**Kick-off: belt-driven spindle head with four-jaw chuck**

People who build their own small lathes for wood, beads and light metal can make a bed, but not an accurate spindle. We will sell them a headstock with a self-centring four-jaw chuck. They add the bed, motor, belt and guards.

**Volume and price:** 1,000 a year, middle-priced.

**Fits to**
- A flat bed with four M10 bolts, 63 mm apart along it and 100 mm across. The axis is 75 to 95 mm above the bed.
- A-section V-belts and standard motors of 375 to 750 W, with full power from 1,000 rpm up. Moving the belt must change the speed by at least 20%.
- Any 100 mm plain-back chuck as a replacement: recess 72 mm wide and 3.5 mm deep, three M8 screws on an 84 mm circle.

**Size:** at most 240 mm long, 140 mm wide and 160 mm high with the jaws at their widest grip. At most 11 kg with accessories.

**Work**
- Bars of 3 to 30 mm, discs up to 80 mm and bores of 35 to 80 mm. A 20 mm bar must pass right through.
- Work runs true within 0.1 mm at the jaws.
- Two hands, at about 150 N each, give at least 12 kN of total grip.
- A cutting force of 400 N at the jaws' front end, in any direction.

**Duty:** up to 2,500 rpm among wood dust and dry chips. The spindle runs 5,000 hours without service.

**Safety:** the chuck must not come off when the motor brakes. A tightening tool left in the chuck must come out when it is let go.

**Making:** we are a small machine shop that turns, mills, grinds, welds and paints. Foundries, forges, laser cutters, moulders, sinterers, gear cutters, spring makers and heat treaters are within reach.

# The design

## What the cut and the belt do to the spindle

At 750 W and 1,000 rpm the torque is 750 / 104.7 = 7.2 N m. On the pulley's small step, of 53.2 mm pitch radius, that is 135 N of belt force. Both belt strands together pull about twice that, 270 N. I design for 400 N, which leaves room for a tight belt.

The belt sets the pulley's size. By the usual ratings, a plain A belt at 1,000 rpm carries about 0.55 kW on a 76 mm pitch diameter, too little for 750 W, and about 1.1 kW on 106.4 mm. A short belt takes a tenth off, which leaves 0.99 kW for 750 W × 1.2 = 900 W with a lathe's shocks. A 1,400 rpm motor drives the large step at 1,000 rpm from a pulley of 132.4 × 1,000 / 1,400 = 95 mm, which also carries about 1.1 kW. With such a motor, the builder's pulley must not be smaller.

The two grooves differ. A belt bent round a larger pulley keeps more of its wedge, so above 118 mm of pitch diameter an A groove opens to 38°. The large step has that angle and is 12.9 mm wide at the rim; the small one has 34° and 12.7 mm. At 34° the large step would bear on the belt's top corners and wear it fast.

The cut acts at the jaws' front end, 93.5 mm ahead of the front bearing's middle. The bearings are 54 mm apart, and the belt hangs up to 50 mm behind the rear one. With cut and belt pulling in opposite directions, each bearing carries 400 × (147.5 + 50) / 54 = 1.46 kN.

## Main choices

| Question | Chosen | Alternative | Why it loses |
|---|---|---|---|
| Stand | Welded plates and tube | One iron casting | It damps better, but needs a pattern and core and the same bearing bores |
| Pulley | Behind the bearings | Between them | Changing a belt would mean taking the spindle out |
| Bearings | Sealed 6007, 35 mm bore | 6006, 30 mm bore | With a 27 mm pulley seat and a 3 mm deep keyway, a 20 mm hole leaves 0.5 mm of wall |
| Preload | Matched sleeve | Set by the nut alone | The nut locks in steps of 0.054 mm, too coarse for a light preload |
| Closing the jaws | Scroll turned through bevel pinions | Bars put straight into the scroll | 12 kN needs about 83 N m at the scroll, so each 150 N hand needs a 280 mm lever |

## Plates under the bearings

Two 12 mm uprights stand 29 mm either side of the tube's middle, so each lies under a bearing. Their saddles cradle an 82.5 mm tube with its axis 85 mm above the bed. The bearing seats are finished after welding and stress relief, since weld heat would pull them out of line. A flat on top of the tube's front end lets a ball-ended key reach the chuck screws.

## A 22 mm hole through everything

The hole gives a 20 mm bar 2 mm of play. It also thins the spindle. A normal 10 × 8 key cuts 5 mm into a 32 mm seat and would reach the hole. A thin 8 × 5 key leaves 2 mm of wall.

## Preload that does not depend on feel

The outer rings sit against shoulders in the tube. The nut draws the inner rings together onto a sleeve, ground in length so that the balls carry about 300 N. The sleeve takes the rest of the nut's clamp, 50 N m / (0.2 × 35 mm) = 7 kN. Seven washer tabs and four nut slots give 28 locking positions.

The flange hub and the rear spacer run in the tube's ends with a 0.3 mm gap. This keeps chips off the bearings' rubber seals.

## Four jaws from one key

Nine pinion teeth drive 40 on the scroll, so 25 N m on the key becomes 111 N m. The spiral moves the jaws 6 mm a turn. Its slope is 3° at 18 mm radius and less further out, so friction holds the grip. I expect 16 kN in total, 4 kN a jaw; friction decides this, so it needs a test.

Successive jaws have their teeth offset by 1.5 mm, a quarter of the lead, which keeps them centred. Dots number jaws and slots. A second set, with steps rising outward, grips discs.

## Chuck on, key out

The flange screws onto an M33 × 1.5 nose and seats on a 48 mm collar. Tightened to 60 N m, the seat holds with 60 / (0.2 × 33 mm) = 9 kN. The ring-shaped seat has a core radius of 9.2 mm, so it opens at 9 kN × 9.2 mm = 83 N m of tilt; the cut gives 400 N × 83 mm = 33 N m. Two opposite set screws press brass pads on the thread against unscrewing, and leave the flange in balance.

A spring on the key is squeezed 12 mm when the key is seated. At 0.74 N/mm it pushes with 9 N, against a key weight of 1.8 N.

## Pieces, materials and processes

| Piece | Material | Process | What it asks of the shape |
|---|---|---|---|
| Base, 2 uprights | S235 | Laser-cut, welded | Flat profiles, room for the torch |
| Housing tube | S235 | Turned; seats bored after welding | Stock in the seats |
| Spindle | C45 | Turned, milled, induction-hardened, ground | Undercuts for the wheel |
| Sleeve, spacer, lock nut, flange | C45 | Turned; fits ground, nut excepted | Plain round forms |
| Tab washer | DC01 | Laser-cut, bent | One thickness |
| Pulley | Cast iron | Sand-cast solid, turned, broached | Through keyway |
| Chuck body | GJL-300 | Sand-cast, turned, milled, ground | Slots open to a T-cutter |
| Chuck cover | Cast iron | Sand-cast solid, turned | Open notches |
| Scroll, 2 pinions | 16MnCr5 | Turned, milled, case-hardened | Round roots, cutter run-out |
| 4 jaws, 4 reverse jaws | 16MnCr5 | Milled, case-hardened, ground | Stock on guides and gripping faces |
| Chuck key; its bar | 42CrMo4; C45 | Turned, hardened | Bar pressed in |
| 2 retaining screws; 2 pads | C45; brass | Turned | Stock bar |
| Ejector spring | Spring steel | Coiled | End coil grips the key |
| Name plate | Aluminium | Laser-cut, rolled | Glued on |

Bought: two 6007-2RS C3 bearings, the parallel key, four M6 set screws, three M8 chuck screws and three M3 cover screws.

## Order of assembly

1. Weld, relieve, bore and paint the stand.
2. Press the front bearing onto the spindle, add the sleeve and enter both from the front. Fit the rear bearing, spacer, washer and nut; bend one tab.
3. Fit key, pulley and its set screws.
4. Put scroll, pinions, retaining screws and cover into the chuck body with grease. Wind in the jaws in order.
5. Screw the flange to the chuck and both onto the spindle, then lock the flange.
6. Glue on the name plate. Press the bar into the chuck key and the spring onto it.

## Check against the brief

| Target | Verdict |
|---|---|
| 1,000 a year, middle price | Processes suit the volume; not costed |
| Bed bolts; axis 75 to 95 mm | Met: 63 × 100 mm; 85 mm |
| A belt, speeds 20% apart | Met by the usual belt ratings: 0.99 kW on the small step at 1,000 rpm, against 900 W; pitch diameters 132.4 / 106.4 = 1.24. The builder's motor pulley must carry as much |
| Plain-back chuck | Met: 72 mm step, 3 mm high; three M8 on 84 mm |
| 240 × 140 × 160 mm | Met: 214.5 × 138 × 154 mm, jaws at widest grip |
| 11 kg | Met by estimate: 10.4 kg, of which the pulley is 2.5 kg; to be weighed |
| Bars 3 to 30, discs to 80, bores 35 to 80 mm | Met: 2.5 to 36, to 90, 29 to 92 mm |
| 20 mm bar through | Met: 22 mm |
| True within 0.1 mm | To be tested; register, flange step and scroll play add up to 0.035 mm |
| 12 kN of grip | To be tested; 12 kN needs about 19 N m, so 150 N hands must push at least 63 mm out on the key's 85 mm arms |
| 400 N cut | To be tested on the jaws and their guides, which carry grip and cut together; by calculation the seat stays shut, and the nose sees about 39 MPa at its thread relief |
| 2,500 rpm | To be tested; jaws lose under 0.3 kN each to centrifugal force |
| 5,000 hours | To be tested; (16 / 1.46)³ million turns = about 8,800 h at 2,500 rpm for a cut across the axis, before preload and dust take their share |
| Chuck stays on, key comes out | To be tested |

Trade-offs I accept, with one exception:
- The bevel flanks are the hardest-worked faces: an estimated 2,040 MPa at 25 N m, against about 2,400. No pipe may go on the key.
- Missed: the jaws need an outer stop, which the model doesn't have. Beyond 36 mm at the jaw tips, fewer than two teeth may bear, and at 48 mm jaw 4 is about to come free. This one can't stay, as a loose jaw would be thrown: before release, the jaws need a stop at their widest grip that can be undone to change them. With 25 N m on the key, a single jaw would press on it with up to 16 kN, so its shape, seat and screws have to be worked out for that.
- At the widest grip the jaws stand 8 mm past the chuck's rim, so the builder's guard matters.
- Sleeve, flange and jaws are matched to their own head. New bearings need a new sleeve.

design.py (build123d, millimetres) builds the pieces and their assembly, and ends with product, the parts list, where each made piece names the folder of its shop programs. Its other words: bodies: what moves as one, the first standing still; joins: how the copies of a body hold; joints: a tree, each at 0 in the pose drawn; stops: copies that meet at the end of a range; couples: gears, screws, belts and cables; order: each copy with the way it comes from, and how far; show: about six seconds of the product at work; stands: false if it is held, hung or bolted down; mounted: what a wall, door or bench holds; comes_out: pulls right out; beside: lies by the product; part_of: the larger machine; yearly: how many are made in a year; spec: the ratings, loads, sizes and flows of such a product; lead: screwed in along its way.

FILE: design.py
"""Belt-driven lathe spindle head with a four-jaw scroll chuck."""
from math import acos, atan, cos, degrees, pi, radians, sin, sqrt, tan

from build123d import *


# Welded stand; x is counted from the middle of the tube
CENTRE_HEIGHT = 85
BASE_L, BASE_W, BASE_T = 82, 120, 10
FOOT_HOLE, FOOT_PITCH = 11, (63, 100)  # for M10 bolts
PLATE_T, UPRIGHT_W, UPRIGHT_X = 12, 72, 29
TUBE_D, TUBE_END, TUBE_EDGE = 82.5, 40, 1
TUBE_BORE = 54.5
FLAT_L, FLAT_DEPTH = 12.5, 3  # on top of the tube: lets a ball-ended key reach the chuck screws
LABEL_L, LABEL_W, LABEL_T, LABEL_X = 38, 28, 0.5, -36

# Spindle and its bearings
BEARING_BORE, BEARING_D, BEARING_W, INNER_RING_D = 35, 62, 14, 43.6  # 6007-2RS C3
BEARING_X = 34  # outer faces
SHOULDER_X = BEARING_X - BEARING_W
HOUSING_SEAT_D = BEARING_D - 0.01  # K7
SEAT_D, REAR_SEAT_D = BEARING_BORE + 0.01, BEARING_BORE - 0.005  # k5 in front; h5 behind, where the ring slides
SEAT_X, WAIST_D = 18, 34.5
SLEEVE_D, SLEEVE_L = 42, 2 * SHOULDER_X  # between the inner rings; its length is ground to suit, for 300 N of preload
SHIELD_D, SHIELD_GAP = BEARING_D - 0.6, 1  # flange hub and spacer close the tube's ends as gap seals
THROUGH_HOLE = 22
COLLAR_D, COLLAR_X = 48, 37.5
REGISTER_D, REGISTER_L, NOSE_D, NOSE_X = 34, 8, 33, 58  # nose M33 x 1.5
REGISTER_X = COLLAR_X + REGISTER_L
THREAD_D, PITCH, RELIEF_W, RELIEF_DEPTH = 35, 1.5, 2.5, 1.15  # M35 x 1.5, with square reliefs
UNDERCUT_W, UNDERCUT = 2, 0.5  # run-outs for the grinding wheel
SLIP, SNUG = 0.03, 0.01  # play of the slip fits, and of those that centre the chuck
EDGE = 0.5

# Lock nut, tab washer and spacer
NUT_D, NUT_T, NUT_FACE_R = 45, 6, 20.2
NUT_SLOTS, NUT_SLOT_W, NUT_SLOT_R = 4, 5, 20.5
SPACER_BORE, SPACER_L = BEARING_BORE + 0.05, TUBE_END - BEARING_X
WASHER_T, RING_BORE = 1, 35.2
TABS, TAB_W, TAB_L, TAB_BEND, TAB_DISH = 7, 4.5, 5, 0.5, 25
TONGUE_GROOVE_W, TONGUE_GROOVE_R, TONGUE_R = 5, 15, 15.3
WASHER_X = -TUBE_END
NUT_X = WASHER_X - WASHER_T
THREAD_END_X = WASHER_X + 0.5
SPINDLE_CLOCK = 35  # of the locked slot, from the top toward the front

# Pulley; A-section grooves to ISO 4183
PULLEY_X, PULLEY_W, LARGE_D, LARGE_W, SMALL_D = -86, 36, 138, 19, 112
VEE_W, VEE_DEPTH, VEE_ANGLE = 12.7, 12.5, 34  # of the small step
LARGE_VEE_W, LARGE_VEE_ANGLE = 12.9, 38  # above 118 mm of pitch diameter
VEE_FLOOR_W = VEE_W - 2 * VEE_DEPTH * tan(radians(VEE_ANGLE / 2))
VEES = [(LARGE_D / 2, PULLEY_W / 4), (SMALL_D / 2, 3 * PULLEY_W / 4)]
THREAD_X = PULLEY_X + PULLEY_W  # the pulley stops against the start of the nut's thread
PULLEY_BORE = 32
KEY_W, KEY_H, KEY_L, KEY_FLOOR_R, KEYWAY_R = 8, 5, 28, 13, 18.3  # DIN 6885-3, a size down for the hollow shaft
KEY_X, KEYWAY_W = PULLEY_X + PULLEY_W / 2, KEY_W + SLIP
SET_D, SET_L, SET_HOLE, SET_THREAD_R = 6, 8, 6.6, 27.5  # M6 set screws
TAIL_X, SPANNER, SPANNER_L = PULLEY_X - 8, 27, 7.5  # two flats hold the spindle while nut or chuck is turned

# Flange and chuck back: plain chuck 100, recess 72, 3 x M8 on 84
CHUCK_D, CHUCK_L, CHUCK_X, FLANGE_T, RIM_EDGE = 100, 46, 55, 13.5, 0.8
RECESS_D, RECESS_DEPTH, SPIGOT_H = 72, 3.5, 3
BOLT_D, BOLT_L, BOLT_CIRCLE, BOLT_ANGLES = 8, 20, 84, range(75, 360, 120)
BOLT_HOLE, BOLT_SINK_D, BOLT_SINK = 9, 13.5, 8.5
BOLT_TAP, BOLT_DRILL = 18, 22
HUB_Z = COLLAR_X - CHUCK_X
SKIRT_BORE, SKIRT_Z = COLLAR_D + 4, BEARING_X + SHIELD_GAP - CHUCK_X  # the hub reaches over the collar
THREAD_Z = HUB_Z + REGISTER_L + 1
LOCK_ANGLES, LOCK_Z = (155, 335), -5  # opposite, so that their thrusts cancel and the flange is in balance
PAD_D, PAD_L = 4.8, 3

# Chuck body; z is counted from its back
JAWS, SLOT_W, SLOT_NECK_W, SLOT_FLOOR_Z = 4, 13.5, 8, 30
GUIDE_Z = (36, 42.5)
CAVITY_D, CAVITY_Z, HUB_D, COVER_T = 71, 33.5, 36, 3
COVER_Z = RECESS_DEPTH + COVER_T
PINION_ANGLES, PINION_Z, PINION_BORE, PINION_SINK = (45, 225), 17, 19, 22
RUN = 0.05  # play of the running fits
DOT_D, DOT_PITCH, SLOT_MARK = 1.8, 2.8, (42, 11)  # one to four dots number each jaw and its slot

# Scroll: a spiral of arcs, with bevel teeth behind
SCROLL_D, SCROLL_BORE, SCROLL_BACK_Z = 70, HUB_D + 0.015, 26  # the bore is ground to suit its own hub
LEAD, RIDGE_W, RIDGE_H = 6, 2.9, 3.1
SPIRAL_R, SPIRAL_ARCS, ARC_ANGLE = 21.5, 17, 45  # two turns or more lie under each jaw, and both ends are blunt
ARC_STEP = LEAD * ARC_ANGLE / 360
SPIRAL_OFFSET = LEAD / (2 * pi)  # its centre of curvature lies so far beside the axis

# Bevel gears with stub teeth
MODULE, SCROLL_TEETH, PINION_TEETH = 1.75, 40, 9
PRESSURE = radians(31.5)  # of a 63 degree vee along the root cone
ADDENDUM, BACKLASH, ROOT_R = 0.85 * MODULE, 0.3, 0.5
HEEL_R, TOE_R = MODULE * SCROLL_TEETH / 2, 24
CONE = atan(PINION_TEETH / SCROLL_TEETH)
CONE_L = HEEL_R / cos(CONE)
TIP_ANGLE = atan(ADDENDUM / CONE_L)
GAP_DEPTH = (pi * MODULE / 2 + BACKLASH) / 2 / tan(PRESSURE)  # from the pitch cone to where the flanks would meet
GAP_ANGLE = CONE + atan(GAP_DEPTH / CONE_L)

# Pinion; z is counted from the chuck's axis
PINION_TOP, SOCKET, SOCKET_SINK = 49, 8, 12.5
SOCKET_DEPTH, SOCKET_PILOT, SOCKET_PILOT_DEPTH = 9, 8.1, 10
PILOT_D, PILOT_Z, NECK_D, NECK_W = 8, 12, 11.5, 2
GROOVE_D, GROOVE_W, GROOVE_Z = 14.6, 4.15, 41
RETAINER_D, RETAINER_THREAD_L, RETAINER_L, PIN_D = 5, 6, 23, 4  # M5 with a plain tip
RETAINER_Y, RETAINER_Z, RETAINER_TAP, RETAINER_DRILL = 9.6, 0.5, 8, 25
DRIVER_SLOT_W, DRIVER_SLOT_DEPTH = 0.8, 1.5

# Chuck cover
COVER_D, COVER_RING_D, COVER_RING_BORE, NOTCH_W = 71.8, 46, 36.4, 10
COVER_H = SCROLL_BACK_Z - RECESS_DEPTH - RUN
NOTCH_Z = PINION_Z - RECESS_DEPTH - NOTCH_W / 2
SCREW_D, SCREW_L, SCREW_HOLE, SCREW_HEAD = 3, 10, 3.4, 6.72
SCREW_CIRCLE, SCREW_TAP, SCREW_DRILL = 29.6, 8.5, 10.5

# Jaws; x is counted from the gripping face, z from the chuck's face
JAW_L, JAW_W, JAW_WEB, JAW_TIP_W = 40, SLOT_W - RUN, 7, 2.5
STEP_X, STEP_H = (13, 28), 6.5
JAW_TOP = 3 * STEP_H
JAW_BASE = CAVITY_Z - CHUCK_L + 0.2
SERRATION_W, SERRATION_DEPTH, RISER_GROOVES, TIP_GROOVES = 1.5, 0.8, (0, 3.2), (4, 9, 14)
TEETH, TOOTH_W, TOOTH_H, FIRST_TOOTH = 6, 2.9, 2.8, 2  # two teeth of every jaw bear up to the widest grip
TOOTH_Z = JAW_BASE - TOOTH_H
OPEN_R, SHUT_R = 11, JAW_TIP_W / 2
WIDEST_R, LAST_R = 18, 24  # the widest grip, and where the spiral lets go of jaw 4

# Chuck key
WRENCH_D, WRENCH_L, WRENCH_SHANK_Z = 16, 72, 23
WRENCH_TIP_D, WRENCH_TIP_L, WRENCH_SQUARE = 10.5, 12, SOCKET - 0.1
BAR_D, BAR_HOLE, BAR_L, BAR_Z = 9.53, 9.5, 170, 58  # H7/s6
# The ejector spring stands past the tip and lands on the pinion: 9 N with the key seated, against its weight of 1.8 N
SPRING_D, SPRING_WIRE, SPRING_COILS, SPRING_L = 15, 1, 5, 26
SPRING_BORE = SPRING_D - 2 * SPRING_WIRE
SPRING_SEAT_D, SPRING_SEAT_L = SPRING_BORE + 0.1, 3  # gripped by the end coil

TAP_DRILL = {3: 2.5, 5: 4.2, 6: 5, 8: 6.8}
UP = (Align.CENTER, Align.CENTER, Align.MIN)
DOWN = (Align.CENTER, Align.CENTER, Align.MAX)
OUT = (Align.MIN, Align.CENTER, Align.MIN)


def polar(r, angle):
    return Vector(r, 0).rotate(Axis.Z, angle)


BOLTS = [polar(BOLT_CIRCLE / 2, angle) for angle in BOLT_ANGLES]
SCREWS = [polar(SCREW_CIRCLE / 2, angle + 60) for angle in BOLT_ANGLES]
RETAINERS = [Vector(GROOVE_Z, -RETAINER_Y).rotate(Axis.Z, angle) for angle in PINION_ANGLES]


def radial(r, angle, z):
    """A place at radius r whose z points away from the axis."""
    return Rot(Z=angle) * Pos(r, 0, z) * Rot(Y=90)


def half_section(points):
    """The face through (r, z) points, to be revolved about Z."""
    return Face(Wire.make_polygon([(r, 0, z) for r, z in points]))


def band(d, z0, z1, edge0=0, edge1=0):
    """(r, z) points of one diameter from z0 to z1, with chamfers; a bore's are negative."""
    r, way = d / 2, 1 if z1 > z0 else -1
    points = [(r - edge0, z0), (r, z0 + way * abs(edge0)), (r, z1 - way * abs(edge1)), (r - edge1, z1)]
    return list(dict.fromkeys(points))


def drilled(d, depth):
    """(r, z) points of a blind hole's floor, below z = 0."""
    return [(d / 2, -depth), (0, -depth - d / 2 / tan(radians(59)))]


def tapped(d, tap_depth, drill_depth):
    """The room of a blind tapped hole below z = 0."""
    core = TAP_DRILL[d]
    with BuildPart() as hole:
        revolve(half_section([(0, 0), *band(d, 0, -tap_depth), (core / 2, -tap_depth), *drilled(core, drill_depth)]))
    return hole.part


def dots(number):
    """The places of a row of dots along y."""
    return [Vector(0, (n - (number - 1) / 2) * DOT_PITCH) for n in range(number)]


SLOT_DOTS = [(Vector(SLOT_MARK) + at.rotate(Axis.Z, 90)).rotate(Axis.Z, n * 360 / JAWS) for n in range(JAWS) for at in dots(n + 1)]


def make_base():
    with BuildPart() as base:
        Box(BASE_L, BASE_W, BASE_T, align=UP)
        with GridLocations(*FOOT_PITCH, 2, 2):
            Hole(FOOT_HOLE / 2)
    return base.part


SADDLE_H, HORN_W = CENTRE_HEIGHT - BASE_T, 1
HORN_H = SADDLE_H - sqrt((TUBE_D / 2) ** 2 - (UPRIGHT_W / 2 - HORN_W) ** 2)


def make_upright():
    with BuildPart() as upright:
        with BuildSketch():
            Rectangle(UPRIGHT_W, HORN_H, align=(Align.CENTER, Align.MIN))
            with Locations((0, SADDLE_H)):
                Circle(TUBE_D / 2, mode=Mode.SUBTRACT)
        extrude(amount=PLATE_T)
    return upright.part


def make_tube():
    with BuildPart() as tube:
        Cylinder(TUBE_D / 2, 2 * TUBE_END)
        chamfer(tube.edges().filter_by(GeomType.CIRCLE), TUBE_EDGE)
        Hole(TUBE_BORE / 2)
        with Locations(Pos(Z=TUBE_END), Pos(Z=-TUBE_END) * Rot(X=180)):
            CounterSinkHole(HOUSING_SEAT_D / 2, HOUSING_SEAT_D / 2 + TUBE_EDGE, TUBE_END - SHOULDER_X, 90)
        with Locations((TUBE_D / 2 - FLAT_DEPTH, 0, TUBE_END - FLAT_L)):
            Box(FLAT_DEPTH + 1, TUBE_D, FLAT_L, align=OUT, mode=Mode.SUBTRACT)
    return tube.part


def make_name_plate():
    arc = degrees(LABEL_L / ((TUBE_D + LABEL_T) / 2))
    with BuildPart() as plate:
        with BuildSketch(Plane.XZ.rotated((0, 0, -arc / 2))):
            with Locations((TUBE_D / 2, 0)):
                Rectangle(LABEL_T, LABEL_W, align=Align.MIN)
        revolve(revolution_arc=arc)
    return plate.part


def make_spindle():
    with BuildPart() as spindle:
        revolve(half_section([
            *band(PULLEY_BORE - SLIP, TAIL_X, THREAD_X - UNDERCUT_W, 1),
            *band(PULLEY_BORE - UNDERCUT, THREAD_X - UNDERCUT_W, THREAD_X),
            *band(THREAD_D, THREAD_X, THREAD_END_X, 1),
            *band(THREAD_D - 2 * RELIEF_DEPTH, THREAD_END_X, THREAD_END_X + RELIEF_W),
            *band(REAR_SEAT_D, THREAD_END_X + RELIEF_W, -SEAT_X, EDGE),
            *band(WAIST_D, 1 - SEAT_X, SEAT_X - 1),
            *band(SEAT_D, SEAT_X, BEARING_X - UNDERCUT_W),
            *band(BEARING_BORE - UNDERCUT, BEARING_X - UNDERCUT_W, BEARING_X),
            *band(SLEEVE_D, BEARING_X, BEARING_X + SHIELD_GAP),
            *band(COLLAR_D, BEARING_X + SHIELD_GAP, COLLAR_X),
            *band(REGISTER_D - SNUG, COLLAR_X, REGISTER_X),
            *band(NOSE_D - 2 * RELIEF_DEPTH, REGISTER_X, REGISTER_X + RELIEF_W),
            *band(NOSE_D, REGISTER_X + RELIEF_W, NOSE_X, 0, 1),
            *band(THROUGH_HOLE, NOSE_X, TAIL_X)]))
        with BuildSketch(Plane.YZ.offset(-KEY_FLOOR_R)):
            with Locations((0, KEY_X)):
                SlotOverall(KEY_L, KEY_W, rotation=90)
        extrude(amount=-KEY_H, mode=Mode.SUBTRACT)
        with BuildSketch(Plane.YZ.offset(TONGUE_GROOVE_R)):
            SlotCenterPoint((0, TAIL_X), (0, WASHER_X), TONGUE_GROOVE_W)
        extrude(amount=KEY_H, mode=Mode.SUBTRACT)
        with Locations(Pos(Z=TAIL_X)), PolarLocations(SPANNER / 2, 2):
            Box(PULLEY_BORE, PULLEY_BORE, SPANNER_L, align=OUT, mode=Mode.SUBTRACT)
    return spindle.part


def make_ring(bore, d, length):
    with BuildPart() as ring:
        Cylinder(d / 2, length, align=UP)
        Hole(bore / 2)
    return ring.part


def make_sleeve():
    return make_ring(SPACER_BORE, SLEEVE_D, SLEEVE_L)


def make_spacer():
    with BuildPart() as spacer:
        revolve(half_section([*band(SHIELD_D, 0, SPACER_L - SHIELD_GAP), *band(SLEEVE_D, SPACER_L - SHIELD_GAP, SPACER_L),
                              *band(SPACER_BORE, SPACER_L, 0)]))
    return spacer.part


def make_tab(angle):
    """One outer tab of the washer, bent up by an angle."""
    bend = Axis((NUT_FACE_R, 0, WASHER_T + TAB_BEND), (0, -1, 0))
    with BuildPart() as tab:
        with BuildSketch(Plane.YZ.offset(NUT_FACE_R)) as root:
            Rectangle(TAB_W, WASHER_T, align=(Align.CENTER, Align.MIN))
        extrude(amount=-WASHER_T)
        revolve(root.sketch.face(), bend, angle)
        extrude(root.sketch.face().rotate(bend, angle), TAB_L - radians(angle) * (TAB_BEND + 0.38 * WASHER_T))
    return tab.part


def make_tab_washer(locking_angle=90):
    with BuildPart() as washer:
        Cylinder(NUT_FACE_R, WASHER_T, align=UP)
        Hole(RING_BORE / 2)
        with Locations((TONGUE_R, 0)):
            Box(RING_BORE / 2 + 1 - TONGUE_R, TAB_W, WASHER_T, align=OUT)
        for n in range(TABS):
            add(make_tab(TAB_DISH if n else locking_angle), rotation=(0, 0, n * 360 / TABS))
    return washer.part


NUT_CONE = (NUT_D / 2 - NUT_FACE_R) * tan(radians(30))


def make_lock_nut():
    with BuildPart() as nut:
        revolve(half_section([(NUT_FACE_R, 0), *band(NUT_D, NUT_CONE, NUT_T, 0, EDGE), *band(THREAD_D, NUT_T, 0)]))
        with PolarLocations(NUT_SLOT_R, NUT_SLOTS):
            Box(NUT_SLOT_W, NUT_SLOT_W, NUT_T, align=OUT, mode=Mode.SUBTRACT)
    return nut.part


def make_pulley():
    with BuildPart() as pulley:
        revolve(half_section([*band(LARGE_D, 0, LARGE_W, EDGE, EDGE), *band(SMALL_D, LARGE_W, PULLEY_W, 0, EDGE),
                              *band(PULLEY_BORE, PULLEY_W, 0, 0, -EDGE)]))
        for (rim, z), width, angle in zip(VEES, (LARGE_VEE_W, VEE_W), (LARGE_VEE_ANGLE, VEE_ANGLE)):
            with BuildSketch(Plane.XZ):
                with Locations((rim - VEE_DEPTH / 2, z)):
                    Trapezoid(width, VEE_DEPTH, 90 - angle / 2, rotation=90)
            revolve(mode=Mode.SUBTRACT)
        Box(KEYWAY_R, KEYWAY_W, PULLEY_W, align=OUT, mode=Mode.SUBTRACT)
        with Locations([radial(LARGE_D / 2, 0, z) for rim, z in VEES]):
            CounterBoreHole(SET_D / 2, SET_HOLE / 2, LARGE_D / 2 - SET_THREAD_R, LARGE_D / 2)
    return pulley.part


def make_flange():
    with BuildPart() as flange:
        revolve(half_section([
            *band(SKIRT_BORE, HUB_Z, SKIRT_Z),
            *band(SHIELD_D, SKIRT_Z, -FLANGE_T, EDGE),
            *band(CHUCK_D, -FLANGE_T, 0, RIM_EDGE, RIM_EDGE),
            *band(RECESS_D - SNUG, 0, SPIGOT_H, 0, EDGE),
            *band(NOSE_D, SPIGOT_H, THREAD_Z),
            *band(REGISTER_D, THREAD_Z, HUB_Z, 0, -EDGE)]))
        with Locations(Pos(Z=-FLANGE_T)), Locations(BOLTS), Locations(Rot(X=180)):
            CounterBoreHole(BOLT_HOLE / 2, BOLT_SINK_D / 2, BOLT_SINK)
        with Locations([radial(CHUCK_D / 2, angle, LOCK_Z) for angle in LOCK_ANGLES]):
            CounterBoreHole(SET_D / 2, SET_HOLE / 2, CHUCK_D / 2 - SET_THREAD_R, CHUCK_D / 2)
    return flange.part


def make_pad():
    with BuildPart() as pad:
        Cylinder(PAD_D / 2, PAD_L, align=UP)
    return pad.part


def make_chuck_body():
    with BuildPart() as body:
        revolve(half_section([
            *band(CHUCK_D, 0, CHUCK_L, RIM_EDGE, RIM_EDGE),
            *band(THROUGH_HOLE, CHUCK_L, COVER_Z),
            *band(HUB_D, COVER_Z, CAVITY_Z),
            *band(CAVITY_D, CAVITY_Z, COVER_Z),
            *band(RECESS_D, COVER_Z, 0, 0, -EDGE)]))
        with BuildSketch(Plane.XZ, Plane.YZ):
            for width, z0, z1 in ((SLOT_W, SLOT_FLOOR_Z, GUIDE_Z[0]), (SLOT_NECK_W, *GUIDE_Z), (SLOT_W, GUIDE_Z[1], CHUCK_L)):
                with Locations((0, (z0 + z1) / 2)):
                    Rectangle(width, z1 - z0)
        extrude(amount=CHUCK_D, both=True, mode=Mode.SUBTRACT)
        with Locations([radial(CHUCK_D / 2, angle, PINION_Z) for angle in PINION_ANGLES]):
            CounterSinkHole(PINION_BORE / 2, PINION_SINK / 2, CHUCK_D / 2 - TOE_R, 90)
            Hole(PILOT_D / 2, CHUCK_D / 2)
        with Locations(BOLTS):
            add(tapped(BOLT_D, BOLT_TAP, BOLT_DRILL), rotation=(180, 0, 0), mode=Mode.SUBTRACT)
        with Locations(RETAINERS):
            add(tapped(RETAINER_D, RETAINER_TAP, RETAINER_DRILL), rotation=(180, 0, 0), mode=Mode.SUBTRACT)
        with Locations(Pos(Z=COVER_Z)), Locations(SCREWS):
            add(tapped(SCREW_D, SCREW_TAP, SCREW_DRILL), rotation=(180, 0, 0), mode=Mode.SUBTRACT)
        with Locations(Pos(Z=CHUCK_L)), Locations(SLOT_DOTS):
            Cone(0, DOT_D / 2, DOT_D / 2, align=DOWN, mode=Mode.SUBTRACT)
    return body.part


def spiral_arc(n, offset=0):
    """Start, end and radius of arc n of the spiral, an offset outside the middle of its ridge."""
    centre = polar(ARC_STEP / 2 / sin(radians(ARC_ANGLE / 2)), n * ARC_ANGLE + 90)
    r = SPIRAL_R + n * ARC_STEP + offset
    return centre + polar(r, (n - 0.5) * ARC_ANGLE), centre + polar(r, (n + 0.5) * ARC_ANGLE), r


# A tooth gap of the scroll runs along this plane's z, from the cones' apex; its y points out of the gap
GAP_PLANE = Plane((0, 0, PINION_Z), x_dir=(0, -1, 0), z_dir=(cos(GAP_ANGLE), 0, sin(GAP_ANGLE)))
CROWN = [(r, PINION_Z + r * tan(CONE - TIP_ANGLE)) for r in (TOE_R, SCROLL_D / 2)]


def make_scroll():
    with BuildPart() as gap:
        with BuildSketch(GAP_PLANE) as vee:
            Polygon((0, 0), (5 * tan(PRESSURE), 5), (-5 * tan(PRESSURE), 5), align=None)
            fillet(vee.vertices().sort_by(Axis.Y)[0], ROOT_R)
        extrude(amount=CONE_L + 2)
        split(bisect_by=Plane.YZ.offset(TOE_R - 1))
    with BuildPart() as scroll:
        floor = CAVITY_Z - RIDGE_H
        Cylinder(SCROLL_D / 2 + LEAD, floor, align=UP)
        with BuildSketch(Plane.XY.offset(floor)):
            with BuildLine():
                inner, outer = ([spiral_arc(n, side * RIDGE_W / 2) for n in range(SPIRAL_ARCS)] for side in (-1, 1))
                for start, end, r in inner + outer:
                    RadiusArc(start, end, -r)
                Line(inner[0][0], outer[0][0])
                Line(inner[-1][1], outer[-1][1])
            make_face()
        extrude(amount=RIDGE_H, dir=(0, 0, 1))
        fillet(scroll.edges(Select.LAST).group_by(Axis.Z)[0], ROOT_R)
        revolve(half_section([*band(SCROLL_BORE, CAVITY_Z, SCROLL_BACK_Z), (TOE_R, SCROLL_BACK_Z), *CROWN, (SCROLL_D / 2, CAVITY_Z)]),
                mode=Mode.INTERSECT)
        with PolarLocations(0, SCROLL_TEETH):
            add(gap.part, mode=Mode.SUBTRACT)
    return scroll.part


def pinion_gap(z):
    """The section of one involute tooth gap, at z from the cone's apex."""
    pitch_r = CONE_L * tan(CONE)
    base_r = pitch_r * cos(PRESSURE)

    def flank(r, side):
        roll = acos(base_r / r)
        angle = pi / 2 / PINION_TEETH + (tan(roll) - roll - tan(PRESSURE) + PRESSURE) / cos(CONE)
        return polar(z * tan(CONE + atan((r - pitch_r) / CONE_L)), side * degrees(angle))

    radii = [base_r + 0.1, pitch_r - MODULE / 4, pitch_r + MODULE / 3, pitch_r + MODULE]
    left, right = ([flank(r, side) for r in radii] for side in (1, -1))
    with BuildSketch(Plane.XY.offset(z)) as gap:
        with BuildLine():
            Spline(left)
            Spline(right)
            ThreePointArc(left[0], (left[0].X - 0.85 * left[0].Y, 0), right[0])
            Polyline(left[-1], (1.1 * left[-1].length, 0), right[-1])
        make_face()
    return gap.sketch.face()


PINION_D = PINION_BORE - RUN
PINION_CONE = [(z * tan(CONE + TIP_ANGLE), z) for z in (TOE_R, HEEL_R)]


def make_pinion():
    with BuildPart() as gap:
        loft([pinion_gap(TOE_R), pinion_gap(HEEL_R)])
    with BuildPart() as pinion:
        revolve(half_section([
            (0, PILOT_Z), *band(PILOT_D - RUN, PILOT_Z, TOE_R, EDGE), *PINION_CONE,
            *band(NECK_D, HEEL_R, HEEL_R + NECK_W),
            *band(PINION_D, HEEL_R + NECK_W, GROOVE_Z - GROOVE_W / 2),
            *band(GROOVE_D, GROOVE_Z - GROOVE_W / 2, GROOVE_Z + GROOVE_W / 2),
            *band(PINION_D, GROOVE_Z + GROOVE_W / 2, PINION_TOP, 0, RIM_EDGE),
            (SOCKET_SINK / 2, PINION_TOP), (SOCKET_PILOT / 2, PINION_TOP - (SOCKET_SINK - SOCKET_PILOT) / 2 * tan(radians(30))),
            *[(r, PINION_TOP + z) for r, z in drilled(SOCKET_PILOT, SOCKET_PILOT_DEPTH)]]))
        with Locations(Pos(Z=PINION_TOP)):
            Box(SOCKET, SOCKET, SOCKET_DEPTH, align=DOWN, mode=Mode.SUBTRACT)
        with PolarLocations(0, PINION_TEETH):
            add(gap.part, mode=Mode.SUBTRACT)
    return pinion.part


def make_retaining_screw():
    with BuildPart() as screw:
        revolve(half_section([(0, 0), *band(RETAINER_D, 0, RETAINER_THREAD_L, 0, EDGE),
                              *band(PIN_D, RETAINER_THREAD_L, RETAINER_L, 0, EDGE)[1:], (0, RETAINER_L)]))
        Box(RETAINER_D, DRIVER_SLOT_W, DRIVER_SLOT_DEPTH, align=UP, mode=Mode.SUBTRACT)
    return screw.part


def make_chuck_cover():
    with BuildPart() as cover:
        revolve(half_section([*band(COVER_D, 0, COVER_T, EDGE), *band(COVER_RING_D, COVER_T, COVER_H, 0, EDGE),
                              *band(COVER_RING_BORE, COVER_H, COVER_T), *band(THROUGH_HOLE, COVER_T, 0)]))
        with Locations(Pos(Z=NOTCH_Z) * Rot(Z=PINION_ANGLES[0])):
            Box(COVER_D, NOTCH_W, COVER_H, align=UP, mode=Mode.SUBTRACT)
        with Locations(SCREWS), Locations(Rot(X=180)):
            CounterSinkHole(SCREW_HOLE / 2, SCREW_HEAD / 2, COVER_T, 90)
    return cover.part


JAW_BEVEL = (JAW_W - JAW_TIP_W) / 2
JAW_OUTLINE = [(0, -JAW_TIP_W / 2), (JAW_BEVEL, -JAW_W / 2), (JAW_L, -JAW_W / 2),
               (JAW_L, JAW_W / 2), (JAW_BEVEL, JAW_W / 2), (0, JAW_TIP_W / 2)]
CONVEX_R, CONCAVE_R = HUB_D / 2, SCROLL_D / 2  # crescent teeth suit both the tightest and the widest turn


def jaw_teeth(number):
    """The middles of a jaw's teeth: each jaw's lie a quarter of the lead beyond the last one's."""
    return [FIRST_TOOTH + LEAD * (n + (number - 1) / JAWS) for n in range(TEETH)]


def make_jaw(number, reverse=False):
    """The steps of a jaw fall outward; those of a reverse jaw rise, and grip large work."""
    with BuildSketch() as tooth:
        with Locations((TOOTH_W / 2 - CONVEX_R, SPIRAL_OFFSET)):
            Circle(CONVEX_R)
        with Locations((-TOOTH_W / 2 - CONCAVE_R, SPIRAL_OFFSET)):
            Circle(CONCAVE_R, mode=Mode.SUBTRACT)
    with BuildPart() as jaw:
        with BuildSketch(Plane.XY.offset(JAW_BASE)):
            Polygon(JAW_OUTLINE, align=None)
        extrude(amount=JAW_TOP - JAW_BASE)
        with BuildSketch(Plane.XY.offset(JAW_BASE)):
            with Locations([(x, 0) for x in jaw_teeth(number)]):
                add(tooth.sketch)
            Polygon(JAW_OUTLINE, align=None, mode=Mode.INTERSECT)
        extrude(amount=-TOOTH_H)
        with Locations([(0, side * (JAW_WEB + JAW_W) / 2, GUIDE_Z[0] - CHUCK_L - RUN / 2) for side in (-1, 1)]):
            Box(JAW_L, JAW_W, GUIDE_Z[1] - GUIDE_Z[0] + RUN, align=OUT, mode=Mode.SUBTRACT)
        with BuildSketch(Plane.XZ):
            for n, x in enumerate(STEP_X, 1):
                with Locations((x, JAW_TOP - n * STEP_H)):
                    Rectangle(JAW_L, STEP_H, align=Align.MIN)
                    with Locations([(-SERRATION_DEPTH, z) for z in RISER_GROOVES]):
                        Rectangle(SERRATION_DEPTH, SERRATION_W, align=Align.MIN)
            if reverse:
                mirror(about=Plane.YZ.offset(JAW_L / 2), mode=Mode.REPLACE)
        if reverse:
            extrude(amount=JAW_W, both=True, mode=Mode.SUBTRACT)
        else:
            revolve(axis=Axis((-SHUT_R, 0, 0), (0, 0, 1)), mode=Mode.SUBTRACT)
            with Locations([(0, 0, z) for z in TIP_GROOVES]):
                Box(SERRATION_DEPTH, JAW_W, SERRATION_W, align=OUT, mode=Mode.SUBTRACT)
        with Locations((JAW_L / 2, 0, JAW_TOP - STEP_H)), Locations(dots(number)):
            Cone(0, DOT_D / 2, DOT_D / 2, align=DOWN, mode=Mode.SUBTRACT)
    return jaw.part


WRENCH_TIP = [*band(WRENCH_TIP_D, 0, WRENCH_SHANK_Z - SPRING_SEAT_L, EDGE), *band(SPRING_SEAT_D, WRENCH_SHANK_Z - SPRING_SEAT_L, WRENCH_SHANK_Z, 1)]


def make_chuck_key():
    with BuildPart() as key:
        revolve(half_section([(0, 0), *WRENCH_TIP, *band(WRENCH_D, WRENCH_SHANK_Z, WRENCH_L, 0, EDGE), (0, WRENCH_L)]))
        with PolarLocations(WRENCH_SQUARE / 2, 4):
            Box(WRENCH_D, WRENCH_D, WRENCH_TIP_L, align=OUT, mode=Mode.SUBTRACT)
        with Locations(radial(0, 0, BAR_Z)):
            Hole(BAR_HOLE / 2)
    return key.part


def make_key_bar():
    with BuildPart() as bar:
        Cylinder(BAR_D / 2, BAR_L)
        chamfer(bar.edges().filter_by(GeomType.CIRCLE), EDGE)
    return bar.part


def make_ejector_spring():
    return make_ring(SPRING_BORE, SPRING_D, SPRING_L)


def make_parallel_key():
    with BuildPart() as key:
        with BuildSketch():
            SlotOverall(KEY_L, KEY_W)
        extrude(amount=KEY_H)
    return key.part


def make_socket_screw(outline, hexagon, depth):
    """A standard screw from its (r, z) outline, top first."""
    top, tip = outline[0][1], outline[-1][1]
    with BuildPart() as screw:
        revolve(half_section([(0, top), *outline, (0, tip)]))
        with BuildSketch(Plane.XY.offset(top)):
            RegularPolygon(hexagon / 2, 6, major_radius=False)
        extrude(amount=-depth, mode=Mode.SUBTRACT)
    return screw.part


if __name__ == "__main__":
    def on_axis(x, turn=0):
        """A place on the spindle's axis: z toward the chuck, x up before the turn."""
        return Location(Plane((x, 0, CENTRE_HEIGHT), x_dir=(0, 0, 1), z_dir=(1, 0, 0))) * Rot(Z=turn)

    upright, pad, pinion, retaining_screw = make_upright(), make_pad(), make_pinion(), make_retaining_screw()
    inner_ring = make_ring(BEARING_BORE, INNER_RING_D, BEARING_W)
    outer_ring = make_ring(INNER_RING_D + SLIP, BEARING_D, BEARING_W)
    chuck_screw = make_socket_screw([*band(13, 8, 0, 0.8), *band(BOLT_D, 0, -BOLT_L, 0, 0.6)], 6, 4.4)  # ISO 4762
    cover_screw = make_socket_screw([(SCREW_HEAD / 2, 0), *band(SCREW_D, -1.86, -SCREW_L, 0, 0.3)], 2, 1.3)  # ISO 10642
    set_screw = make_socket_screw(band(SET_D, 0, -SET_L, 0, 0.6), 3, 3.5)  # ISO 4026
    chuck, flip = on_axis(CHUCK_X), Rot(X=180)
    scroll_turn = (SPIRAL_R + LEAD / 2 - FIRST_TOOTH - OPEN_R) * 360 / LEAD
    pinion_turn = ((PINION_ANGLES[0] - scroll_turn) * SCROLL_TEETH - 3 * 360) / PINION_TEETH
    behind = Location(Plane((10, LARGE_D / 2 + WRENCH_L + 35, WRENCH_D / 2), x_dir=(1, 0, 0), z_dir=(0, -1, 0)))
    spare = [Pos(x, LARGE_D / 2 + 60, -TOOTH_Z) * Rot(Z=90) for x in (-35, -15, 35, 55)]  # the reverse jaws

    assembly = Compound(children=[
        Location() * make_base(),  # Base-1
        *[Location(Plane.YZ.offset(x - PLATE_T / 2)) * Pos(Y=BASE_T) * upright for x in (-UPRIGHT_X, UPRIGHT_X)],  # Upright
        on_axis(0) * make_tube(),  # Housing tube-1
        on_axis(LABEL_X) * make_name_plate(),  # Name plate-1
        *[on_axis(x) * outer_ring for x in (SHOULDER_X, -BEARING_X)],  # Bearing outer ring
        *[on_axis(x) * inner_ring for x in (SHOULDER_X, -BEARING_X)],  # Bearing inner ring
        on_axis(0, SPINDLE_CLOCK) * make_spindle(),  # Spindle-1
        on_axis(-SHOULDER_X) * make_sleeve(),  # Sleeve-1
        on_axis(WASHER_X) * make_spacer(),  # Spacer-1
        on_axis(WASHER_X, SPINDLE_CLOCK) * flip * make_tab_washer(),  # Tab washer-1
        on_axis(NUT_X, SPINDLE_CLOCK) * flip * make_lock_nut(),  # Lock nut-1
        on_axis(KEY_X, SPINDLE_CLOCK) * radial(KEY_FLOOR_R, 180, 0) * make_parallel_key(),  # Parallel key-1
        on_axis(PULLEY_X, SPINDLE_CLOCK + 180) * make_pulley(),  # Pulley-1
        on_axis(PULLEY_X, SPINDLE_CLOCK) * radial(KEY_FLOOR_R + KEY_H + SET_L, 180, VEES[0][1]) * set_screw,  # Set screw-1
        on_axis(PULLEY_X, SPINDLE_CLOCK) * radial(KEY_FLOOR_R + KEY_H + SET_L, 180, VEES[1][1]) * set_screw,  # Set screw-2
        chuck * make_flange(),  # Flange-1
        *[chuck * radial(NOSE_D / 2, angle, LOCK_Z) * pad for angle in LOCK_ANGLES],  # Pad
        chuck * radial(NOSE_D / 2 + PAD_L + SET_L, LOCK_ANGLES[0], LOCK_Z) * set_screw,  # Set screw-3
        chuck * radial(NOSE_D / 2 + PAD_L + SET_L, LOCK_ANGLES[1], LOCK_Z) * set_screw,  # Set screw-4
        *[chuck * Pos(at) * Pos(Z=BOLT_SINK - FLANGE_T) * flip * chuck_screw for at in BOLTS],  # Chuck screw
        chuck * make_chuck_body(),  # Chuck body-1
        chuck * Rot(Z=scroll_turn) * make_scroll(),  # Scroll-1
        *[chuck * radial(0, angle, PINION_Z) * Rot(Z=pinion_turn) * pinion for angle in PINION_ANGLES],  # Pinion
        *[chuck * Pos(at) * Pos(Z=RETAINER_Z) * retaining_screw for at in RETAINERS],  # Retaining screw
        chuck * Pos(Z=RECESS_DEPTH) * make_chuck_cover(),  # Chuck cover-1
        *[chuck * Pos(at) * Pos(Z=RECESS_DEPTH) * flip * cover_screw for at in SCREWS],  # Cover screw
        chuck * Pos(OPEN_R, 0, CHUCK_L) * make_jaw(1),  # Jaw 1-1
        chuck * Rot(Z=90) * Pos(OPEN_R, 0, CHUCK_L) * make_jaw(2),  # Jaw 2-1
        chuck * Rot(Z=180) * Pos(OPEN_R, 0, CHUCK_L) * make_jaw(3),  # Jaw 3-1
        chuck * Rot(Z=270) * Pos(OPEN_R, 0, CHUCK_L) * make_jaw(4),  # Jaw 4-1
        behind * make_chuck_key(),  # Chuck key-1
        behind * radial(0, 0, BAR_Z) * make_key_bar(),  # Key bar-1
        behind * Pos(Z=WRENCH_SHANK_Z - SPRING_L) * make_ejector_spring(),  # Ejector spring-1
        spare[0] * make_jaw(1, reverse=True),  # Reverse jaw 1-1
        spare[1] * make_jaw(2, reverse=True),  # Reverse jaw 2-1
        spare[2] * make_jaw(3, reverse=True),  # Reverse jaw 3-1
        spare[3] * make_jaw(4, reverse=True),  # Reverse jaw 4-1
    ])


def outward(angle):
    """The direction square to the spindle, at an angle from the top toward the front."""
    return [0, -sin(radians(angle)), cos(radians(angle))]


def thread(male, d, pitch, z0, z1, x=0, y=0):
    return {"male": male, "d": d, "pitch": pitch, "from": [x, y, z0], "to": [x, y, z1]}


def made(folder, material, finish, **more):
    return {"folder": folder, "material": material, "finish": finish, **more}


def copies(name, count):
    return [f"{name}-{n + 1}" for n in range(count)]


GREEN = "#27a877 paint"
BLACK, BRIGHT, CASE_STEEL = "blackened steel", "bright steel", "case-hardening steel 16MnCr5"
FRONT, REAR, ABOVE = [1, 0, 0], [-1, 0, 0], [0, 0, 1]
JAW_WAYS = {n + 1: outward(n * 360 / JAWS) for n in range(JAWS)}
KEY_TURN = 360 / LEAD * SCROLL_TEETH / PINION_TEETH  # degrees of the key for a millimetre of the jaws
SHUT, WIDEST, LAST = (r - OPEN_R for r in (SHUT_R, WIDEST_R, LAST_R))
REVERSE_JAWS = [f"Reverse jaw {n}-1" for n in JAW_WAYS]
APEX = [CHUCK_X + PINION_Z, 0, CENTRE_HEIGHT]

product = {
    "name": "Belt-driven lathe spindle head with four-jaw scroll chuck",
    "yearly": 1000,
    "pieces": {
        "Base": made("base", "mild steel S235", GREEN),
        "Upright": made("upright", "mild steel S235", GREEN),
        "Housing tube": made("tube", "mild steel S235", GREEN),
        "Name plate": made("name_plate", "aluminium 1050-H14", "aluminium"),
        "Spindle": made("spindle", "steel C45", BLACK, threads=[
            thread(True, THREAD_D, PITCH, THREAD_X, THREAD_END_X), thread(True, NOSE_D, PITCH, REGISTER_X + RELIEF_W, NOSE_X)]),
        "Sleeve": made("sleeve", "steel C45", BLACK),
        "Spacer": made("spacer", "steel C45", BLACK),
        "Tab washer": made("tab_washer", "steel DC01", BLACK, set=True),
        "Lock nut": made("lock_nut", "steel C45", BLACK, threads=[thread(False, THREAD_D, PITCH, 0, NUT_T)]),
        "Pulley": made("pulley", "cast iron", "#1767b8 paint"),
        "Flange": made("flange", "steel C45", BLACK, threads=[thread(False, NOSE_D, PITCH, THREAD_Z, SPIGOT_H)]),
        "Pad": made("pad", "brass C360", "brass"),
        "Chuck body": made("chuck_body", "cast iron GJL-300", BRIGHT, threads=[
            thread(False, RETAINER_D, 0.8, 0, RETAINER_TAP, at.X, at.Y) for at in RETAINERS]),
        "Scroll": made("scroll", CASE_STEEL, "steel"),
        "Pinion": made("pinion", CASE_STEEL, BRIGHT),
        "Retaining screw": made("retaining_screw", "steel C45", BLACK, threads=[thread(True, RETAINER_D, 0.8, 0, RETAINER_THREAD_L)]),
        "Chuck cover": made("chuck_cover", "cast iron", "cast iron"),
        **{f"Jaw {n}": made(f"jaw_{n}", CASE_STEEL, BRIGHT) for n in JAW_WAYS},
        **{f"Reverse jaw {n}": made(f"reverse_jaw_{n}", CASE_STEEL, BRIGHT) for n in JAW_WAYS},
        "Chuck key": made("chuck_key", "alloy steel 42CrMo4", BLACK),
        "Key bar": made("key_bar", "steel C45", BLACK),
        "Ejector spring": made("ejector_spring", "spring steel", "steel"),
        "Bearing outer ring": {"bought": "BEARING 6007-2RS C3", "material": "bearing steel 100Cr6", "finish": "steel"},
        "Bearing inner ring": {"bought": "BEARING 6007-2RS C3", "material": "bearing steel 100Cr6", "finish": "steel"},
        "Parallel key": {"bought": f"parallel key DIN 6885-3 A {KEY_W} x {KEY_H} x {KEY_L}", "material": "steel C45", "finish": "steel"},
        "Set screw": {"bought": f"ISO4026 M{SET_D}x{SET_L}"},
        "Chuck screw": {"bought": f"ISO4762 M{BOLT_D}x{BOLT_L}"},
        "Cover screw": {"bought": f"ISO10642 M{SCREW_D}x{SCREW_L}"},
    },
    "bodies": {  # chuck key and reverse jaws lie loose, but count with the stand
        "stand": ["Base-1", *copies("Upright", 2), "Housing tube-1", "Name plate-1", *copies("Bearing outer ring", 2)],
        "spindle": ["Spindle-1", *copies("Bearing inner ring", 2), "Sleeve-1", "Spacer-1", "Tab washer-1", "Lock nut-1", "Parallel key-1", "Pulley-1",
                    *copies("Set screw", 4), "Flange-1", *copies("Pad", 2), *copies("Chuck screw", 3), "Chuck body-1",
                    *copies("Retaining screw", 2), "Chuck cover-1", *copies("Cover screw", 3)],
        "scroll": ["Scroll-1"],
        "pinion": ["Pinion-1"],
        "idle pinion": ["Pinion-2"],
        **{f"jaw {n}": [f"Jaw {n}-1"] for n in JAW_WAYS},
    },
    "joins": [
        *[[upright, other, "weld"] for upright in copies("Upright", 2) for other in ("Base-1", "Housing tube-1")],  # MIG fillets of 4, their beads left off
        ["Name plate-1", "Housing tube-1", "glue"],
        # K7 and k5 are light fits; shoulders locate the outer rings, and the nut clamps inner rings and sleeve against the collar
        *[[ring, "Housing tube-1", "press"] for ring in copies("Bearing outer ring", 2)],
        ["Bearing inner ring-1", "Spindle-1", "press"],
        ["Key bar-1", "Chuck key-1", "press"],
        ["Ejector spring-1", "Chuck key-1", "press"],
    ],
    "joints": [
        {"name": "spindle", "type": "hinge", "on": "stand", "moves": "spindle", "at": [0, 0, CENTRE_HEIGHT], "axis": FRONT},
        # The pinion that the key is put into. It has no outer stop: turned on, it pushes the jaws out one by one
        {"name": "key", "type": "hinge", "on": "spindle", "moves": "pinion", "at": APEX, "axis": outward(PINION_ANGLES[0]),
         "range": [SHUT * KEY_TURN, LAST * KEY_TURN]},
        {"name": "scroll", "type": "hinge", "on": "spindle", "moves": "scroll", "at": APEX, "axis": FRONT},
        {"name": "idler", "type": "hinge", "on": "spindle", "moves": "idle pinion", "at": APEX, "axis": outward(PINION_ANGLES[1])},
        *[{"name": f"jaw {n}", "type": "slide", "on": "spindle", "moves": f"jaw {n}", "at": [CHUCK_X + CHUCK_L, 0, CENTRE_HEIGHT],
           "axis": way, "range": [SHUT, CHUCK_D / 2 - OPEN_R], "comes_out": True} for n, way in JAW_WAYS.items()],
    ],
    "couples": [
        {"follows": "scroll", "drive": "key", "ratio": -PINION_TEETH / SCROLL_TEETH, "between": ["Scroll-1", "Pinion-1"]},
        {"follows": "idler", "drive": "scroll", "ratio": -SCROLL_TEETH / PINION_TEETH, "between": ["Pinion-2", "Scroll-1"]},
        # The spiral rises by 1.6 to 3 degrees, so it locks itself and keeps the grip
        *[{"follows": f"jaw {n}", "drive": "scroll", "ratio": -LEAD / 360, "between": [f"Jaw {n}-1", "Scroll-1"]} for n in JAW_WAYS],
    ],
    "stops": [{"joint": "key", "at": SHUT * KEY_TURN, "between": ["Jaw 1-1", "Jaw 2-1"]}],
    "order": [
        {"put": ["Base-1"]},
        {"put": copies("Upright", 2), "from": ABOVE, "travel": 20},
        {"put": ["Housing tube-1"], "from": ABOVE, "travel": 40},  # the stand is now welded, relieved, machined and painted
        {"group": "shaft", "steps": [
            {"put": ["Spindle-1"]},
            {"put": ["Bearing inner ring-1", "Bearing outer ring-1"], "from": REAR, "travel": 135},
            {"put": ["Sleeve-1"], "from": REAR, "travel": 120}]},
        {"put": ["@shaft"], "from": FRONT, "travel": 140},
        {"put": ["Bearing inner ring-2", "Bearing outer ring-2"], "from": REAR, "travel": 80},
        *[{"put": [copy], "from": REAR, "travel": 65} for copy in ("Spacer-1", "Tab washer-1")],
        {"put": ["Lock nut-1"], "from": REAR, "travel": 65, "lead": PITCH, "at": [0, 0, CENTRE_HEIGHT]},  # 50 N m, then to the nearest tab
        {"put": ["Parallel key-1"], "from": outward(SPINDLE_CLOCK + 180), "travel": 20},
        {"put": ["Pulley-1"], "from": REAR, "travel": 50},
        {"put": copies("Set screw", 2), "from": outward(SPINDLE_CLOCK + 180), "travel": 60},
        {"group": "chuck", "steps": [
            {"put": ["Chuck body-1"]},
            {"put": ["Scroll-1"], "from": REAR, "travel": 40},  # scroll, pinions and jaws go in with MoS2 chuck grease
            *[{"put": [copy], "from": outward(angle), "travel": 45} for copy, angle in zip(copies("Pinion", 2), PINION_ANGLES)],
            {"put": copies("Retaining screw", 2), "from": REAR, "travel": 30},
            {"put": ["Chuck cover-1"], "from": REAR, "travel": 30},
            {"put": copies("Cover screw", 3), "from": REAR, "travel": 20},
            # Each jaw is pushed up to the spiral, then wound in by turning the scroll
            *[{"put": [f"Jaw {n}-1"], "from": way, "travel": 45} for n, way in JAW_WAYS.items()],
            {"put": ["Flange-1"], "from": REAR, "travel": 20},
            {"put": copies("Chuck screw", 3), "from": REAR, "travel": 35}]},
        {"put": ["@chuck"], "from": FRONT, "travel": 30, "lead": PITCH, "at": [0, 0, CENTRE_HEIGHT]},  # 60 N m, against a spanner on the tail
        *[{"put": [copy], "from": outward(angle), "travel": 40}
          for n, angle in enumerate(LOCK_ANGLES, 1) for copy in (f"Pad-{n}", f"Set screw-{n + 2}")],
        {"put": ["Name plate-1"], "from": ABOVE, "travel": 20},
        {"group": "chuck key", "steps": [
            {"put": ["Chuck key-1"]},
            {"put": ["Key bar-1"], "from": FRONT, "travel": 100},
            {"put": ["Ejector spring-1"], "from": [0, 1, 0], "travel": 30}]},
        {"put": ["@chuck key"], "from": ABOVE, "travel": 20},
        {"put": REVERSE_JAWS, "from": ABOVE, "travel": 40},
    ],
    "show": [
        {"move": {"key": WIDEST * KEY_TURN}, "seconds": 1.2},
        {"move": {"key": SHUT * KEY_TURN}, "seconds": 2.3},
        {"move": {"spindle": 1080}, "seconds": 3, "steady": True},
    ],
    "stands": False,  # bolted down in use; unbolted it stands to a tilt of about 25 degrees
    "mounted": ["Base-1"],
    "beside": ["Chuck key-1", "Key bar-1", "Ejector spring-1", *REVERSE_JAWS],
    "part_of": "lathe",  # which brings motor, belt and guards
    "spec": {
        "size": [CHUCK_X + CHUCK_L + JAW_TOP - TAIL_X, None, CENTRE_HEIGHT + LARGE_D / 2],
        "grams": 10400,  # with chuck key and reverse jaws
        "mates": [["Flange-1", "back plate 100"], ["Chuck body-1", "plain chuck 100"],
                  ["Spindle-1", f"M{NOSE_D}x{PITCH}"], ["Spindle-1", "shaft seat 6007"], ["Housing tube-1", "housing seat 6007"],
                  ["Pulley-1", "V pulley A"], ["Base-1", f"holes {FOOT_PITCH[1]}"]],
        # Newtons at each jaw, for work up to the widest grip; the travel goes on to where the jaws are taken out.
        # "rated" is the torque of two hands on the key, in N mm
        "work": [{"drive": "key", "by": "arm", "out": "jaw 1", "travel": LAST - SHUT, "newtons": 4000, "rated": 25000}],
        "loads": [{"joint": "key", "newton_metres": 25}, {"joint": "spindle", "newton_metres": 7},
                  {"on": "Pulley-1", "newtons": 400, "way": [0, 1, 0]},  # belt pull
                  {"on": "Chuck body-1", "newtons": 500, "way": ABOVE}],
    },
}
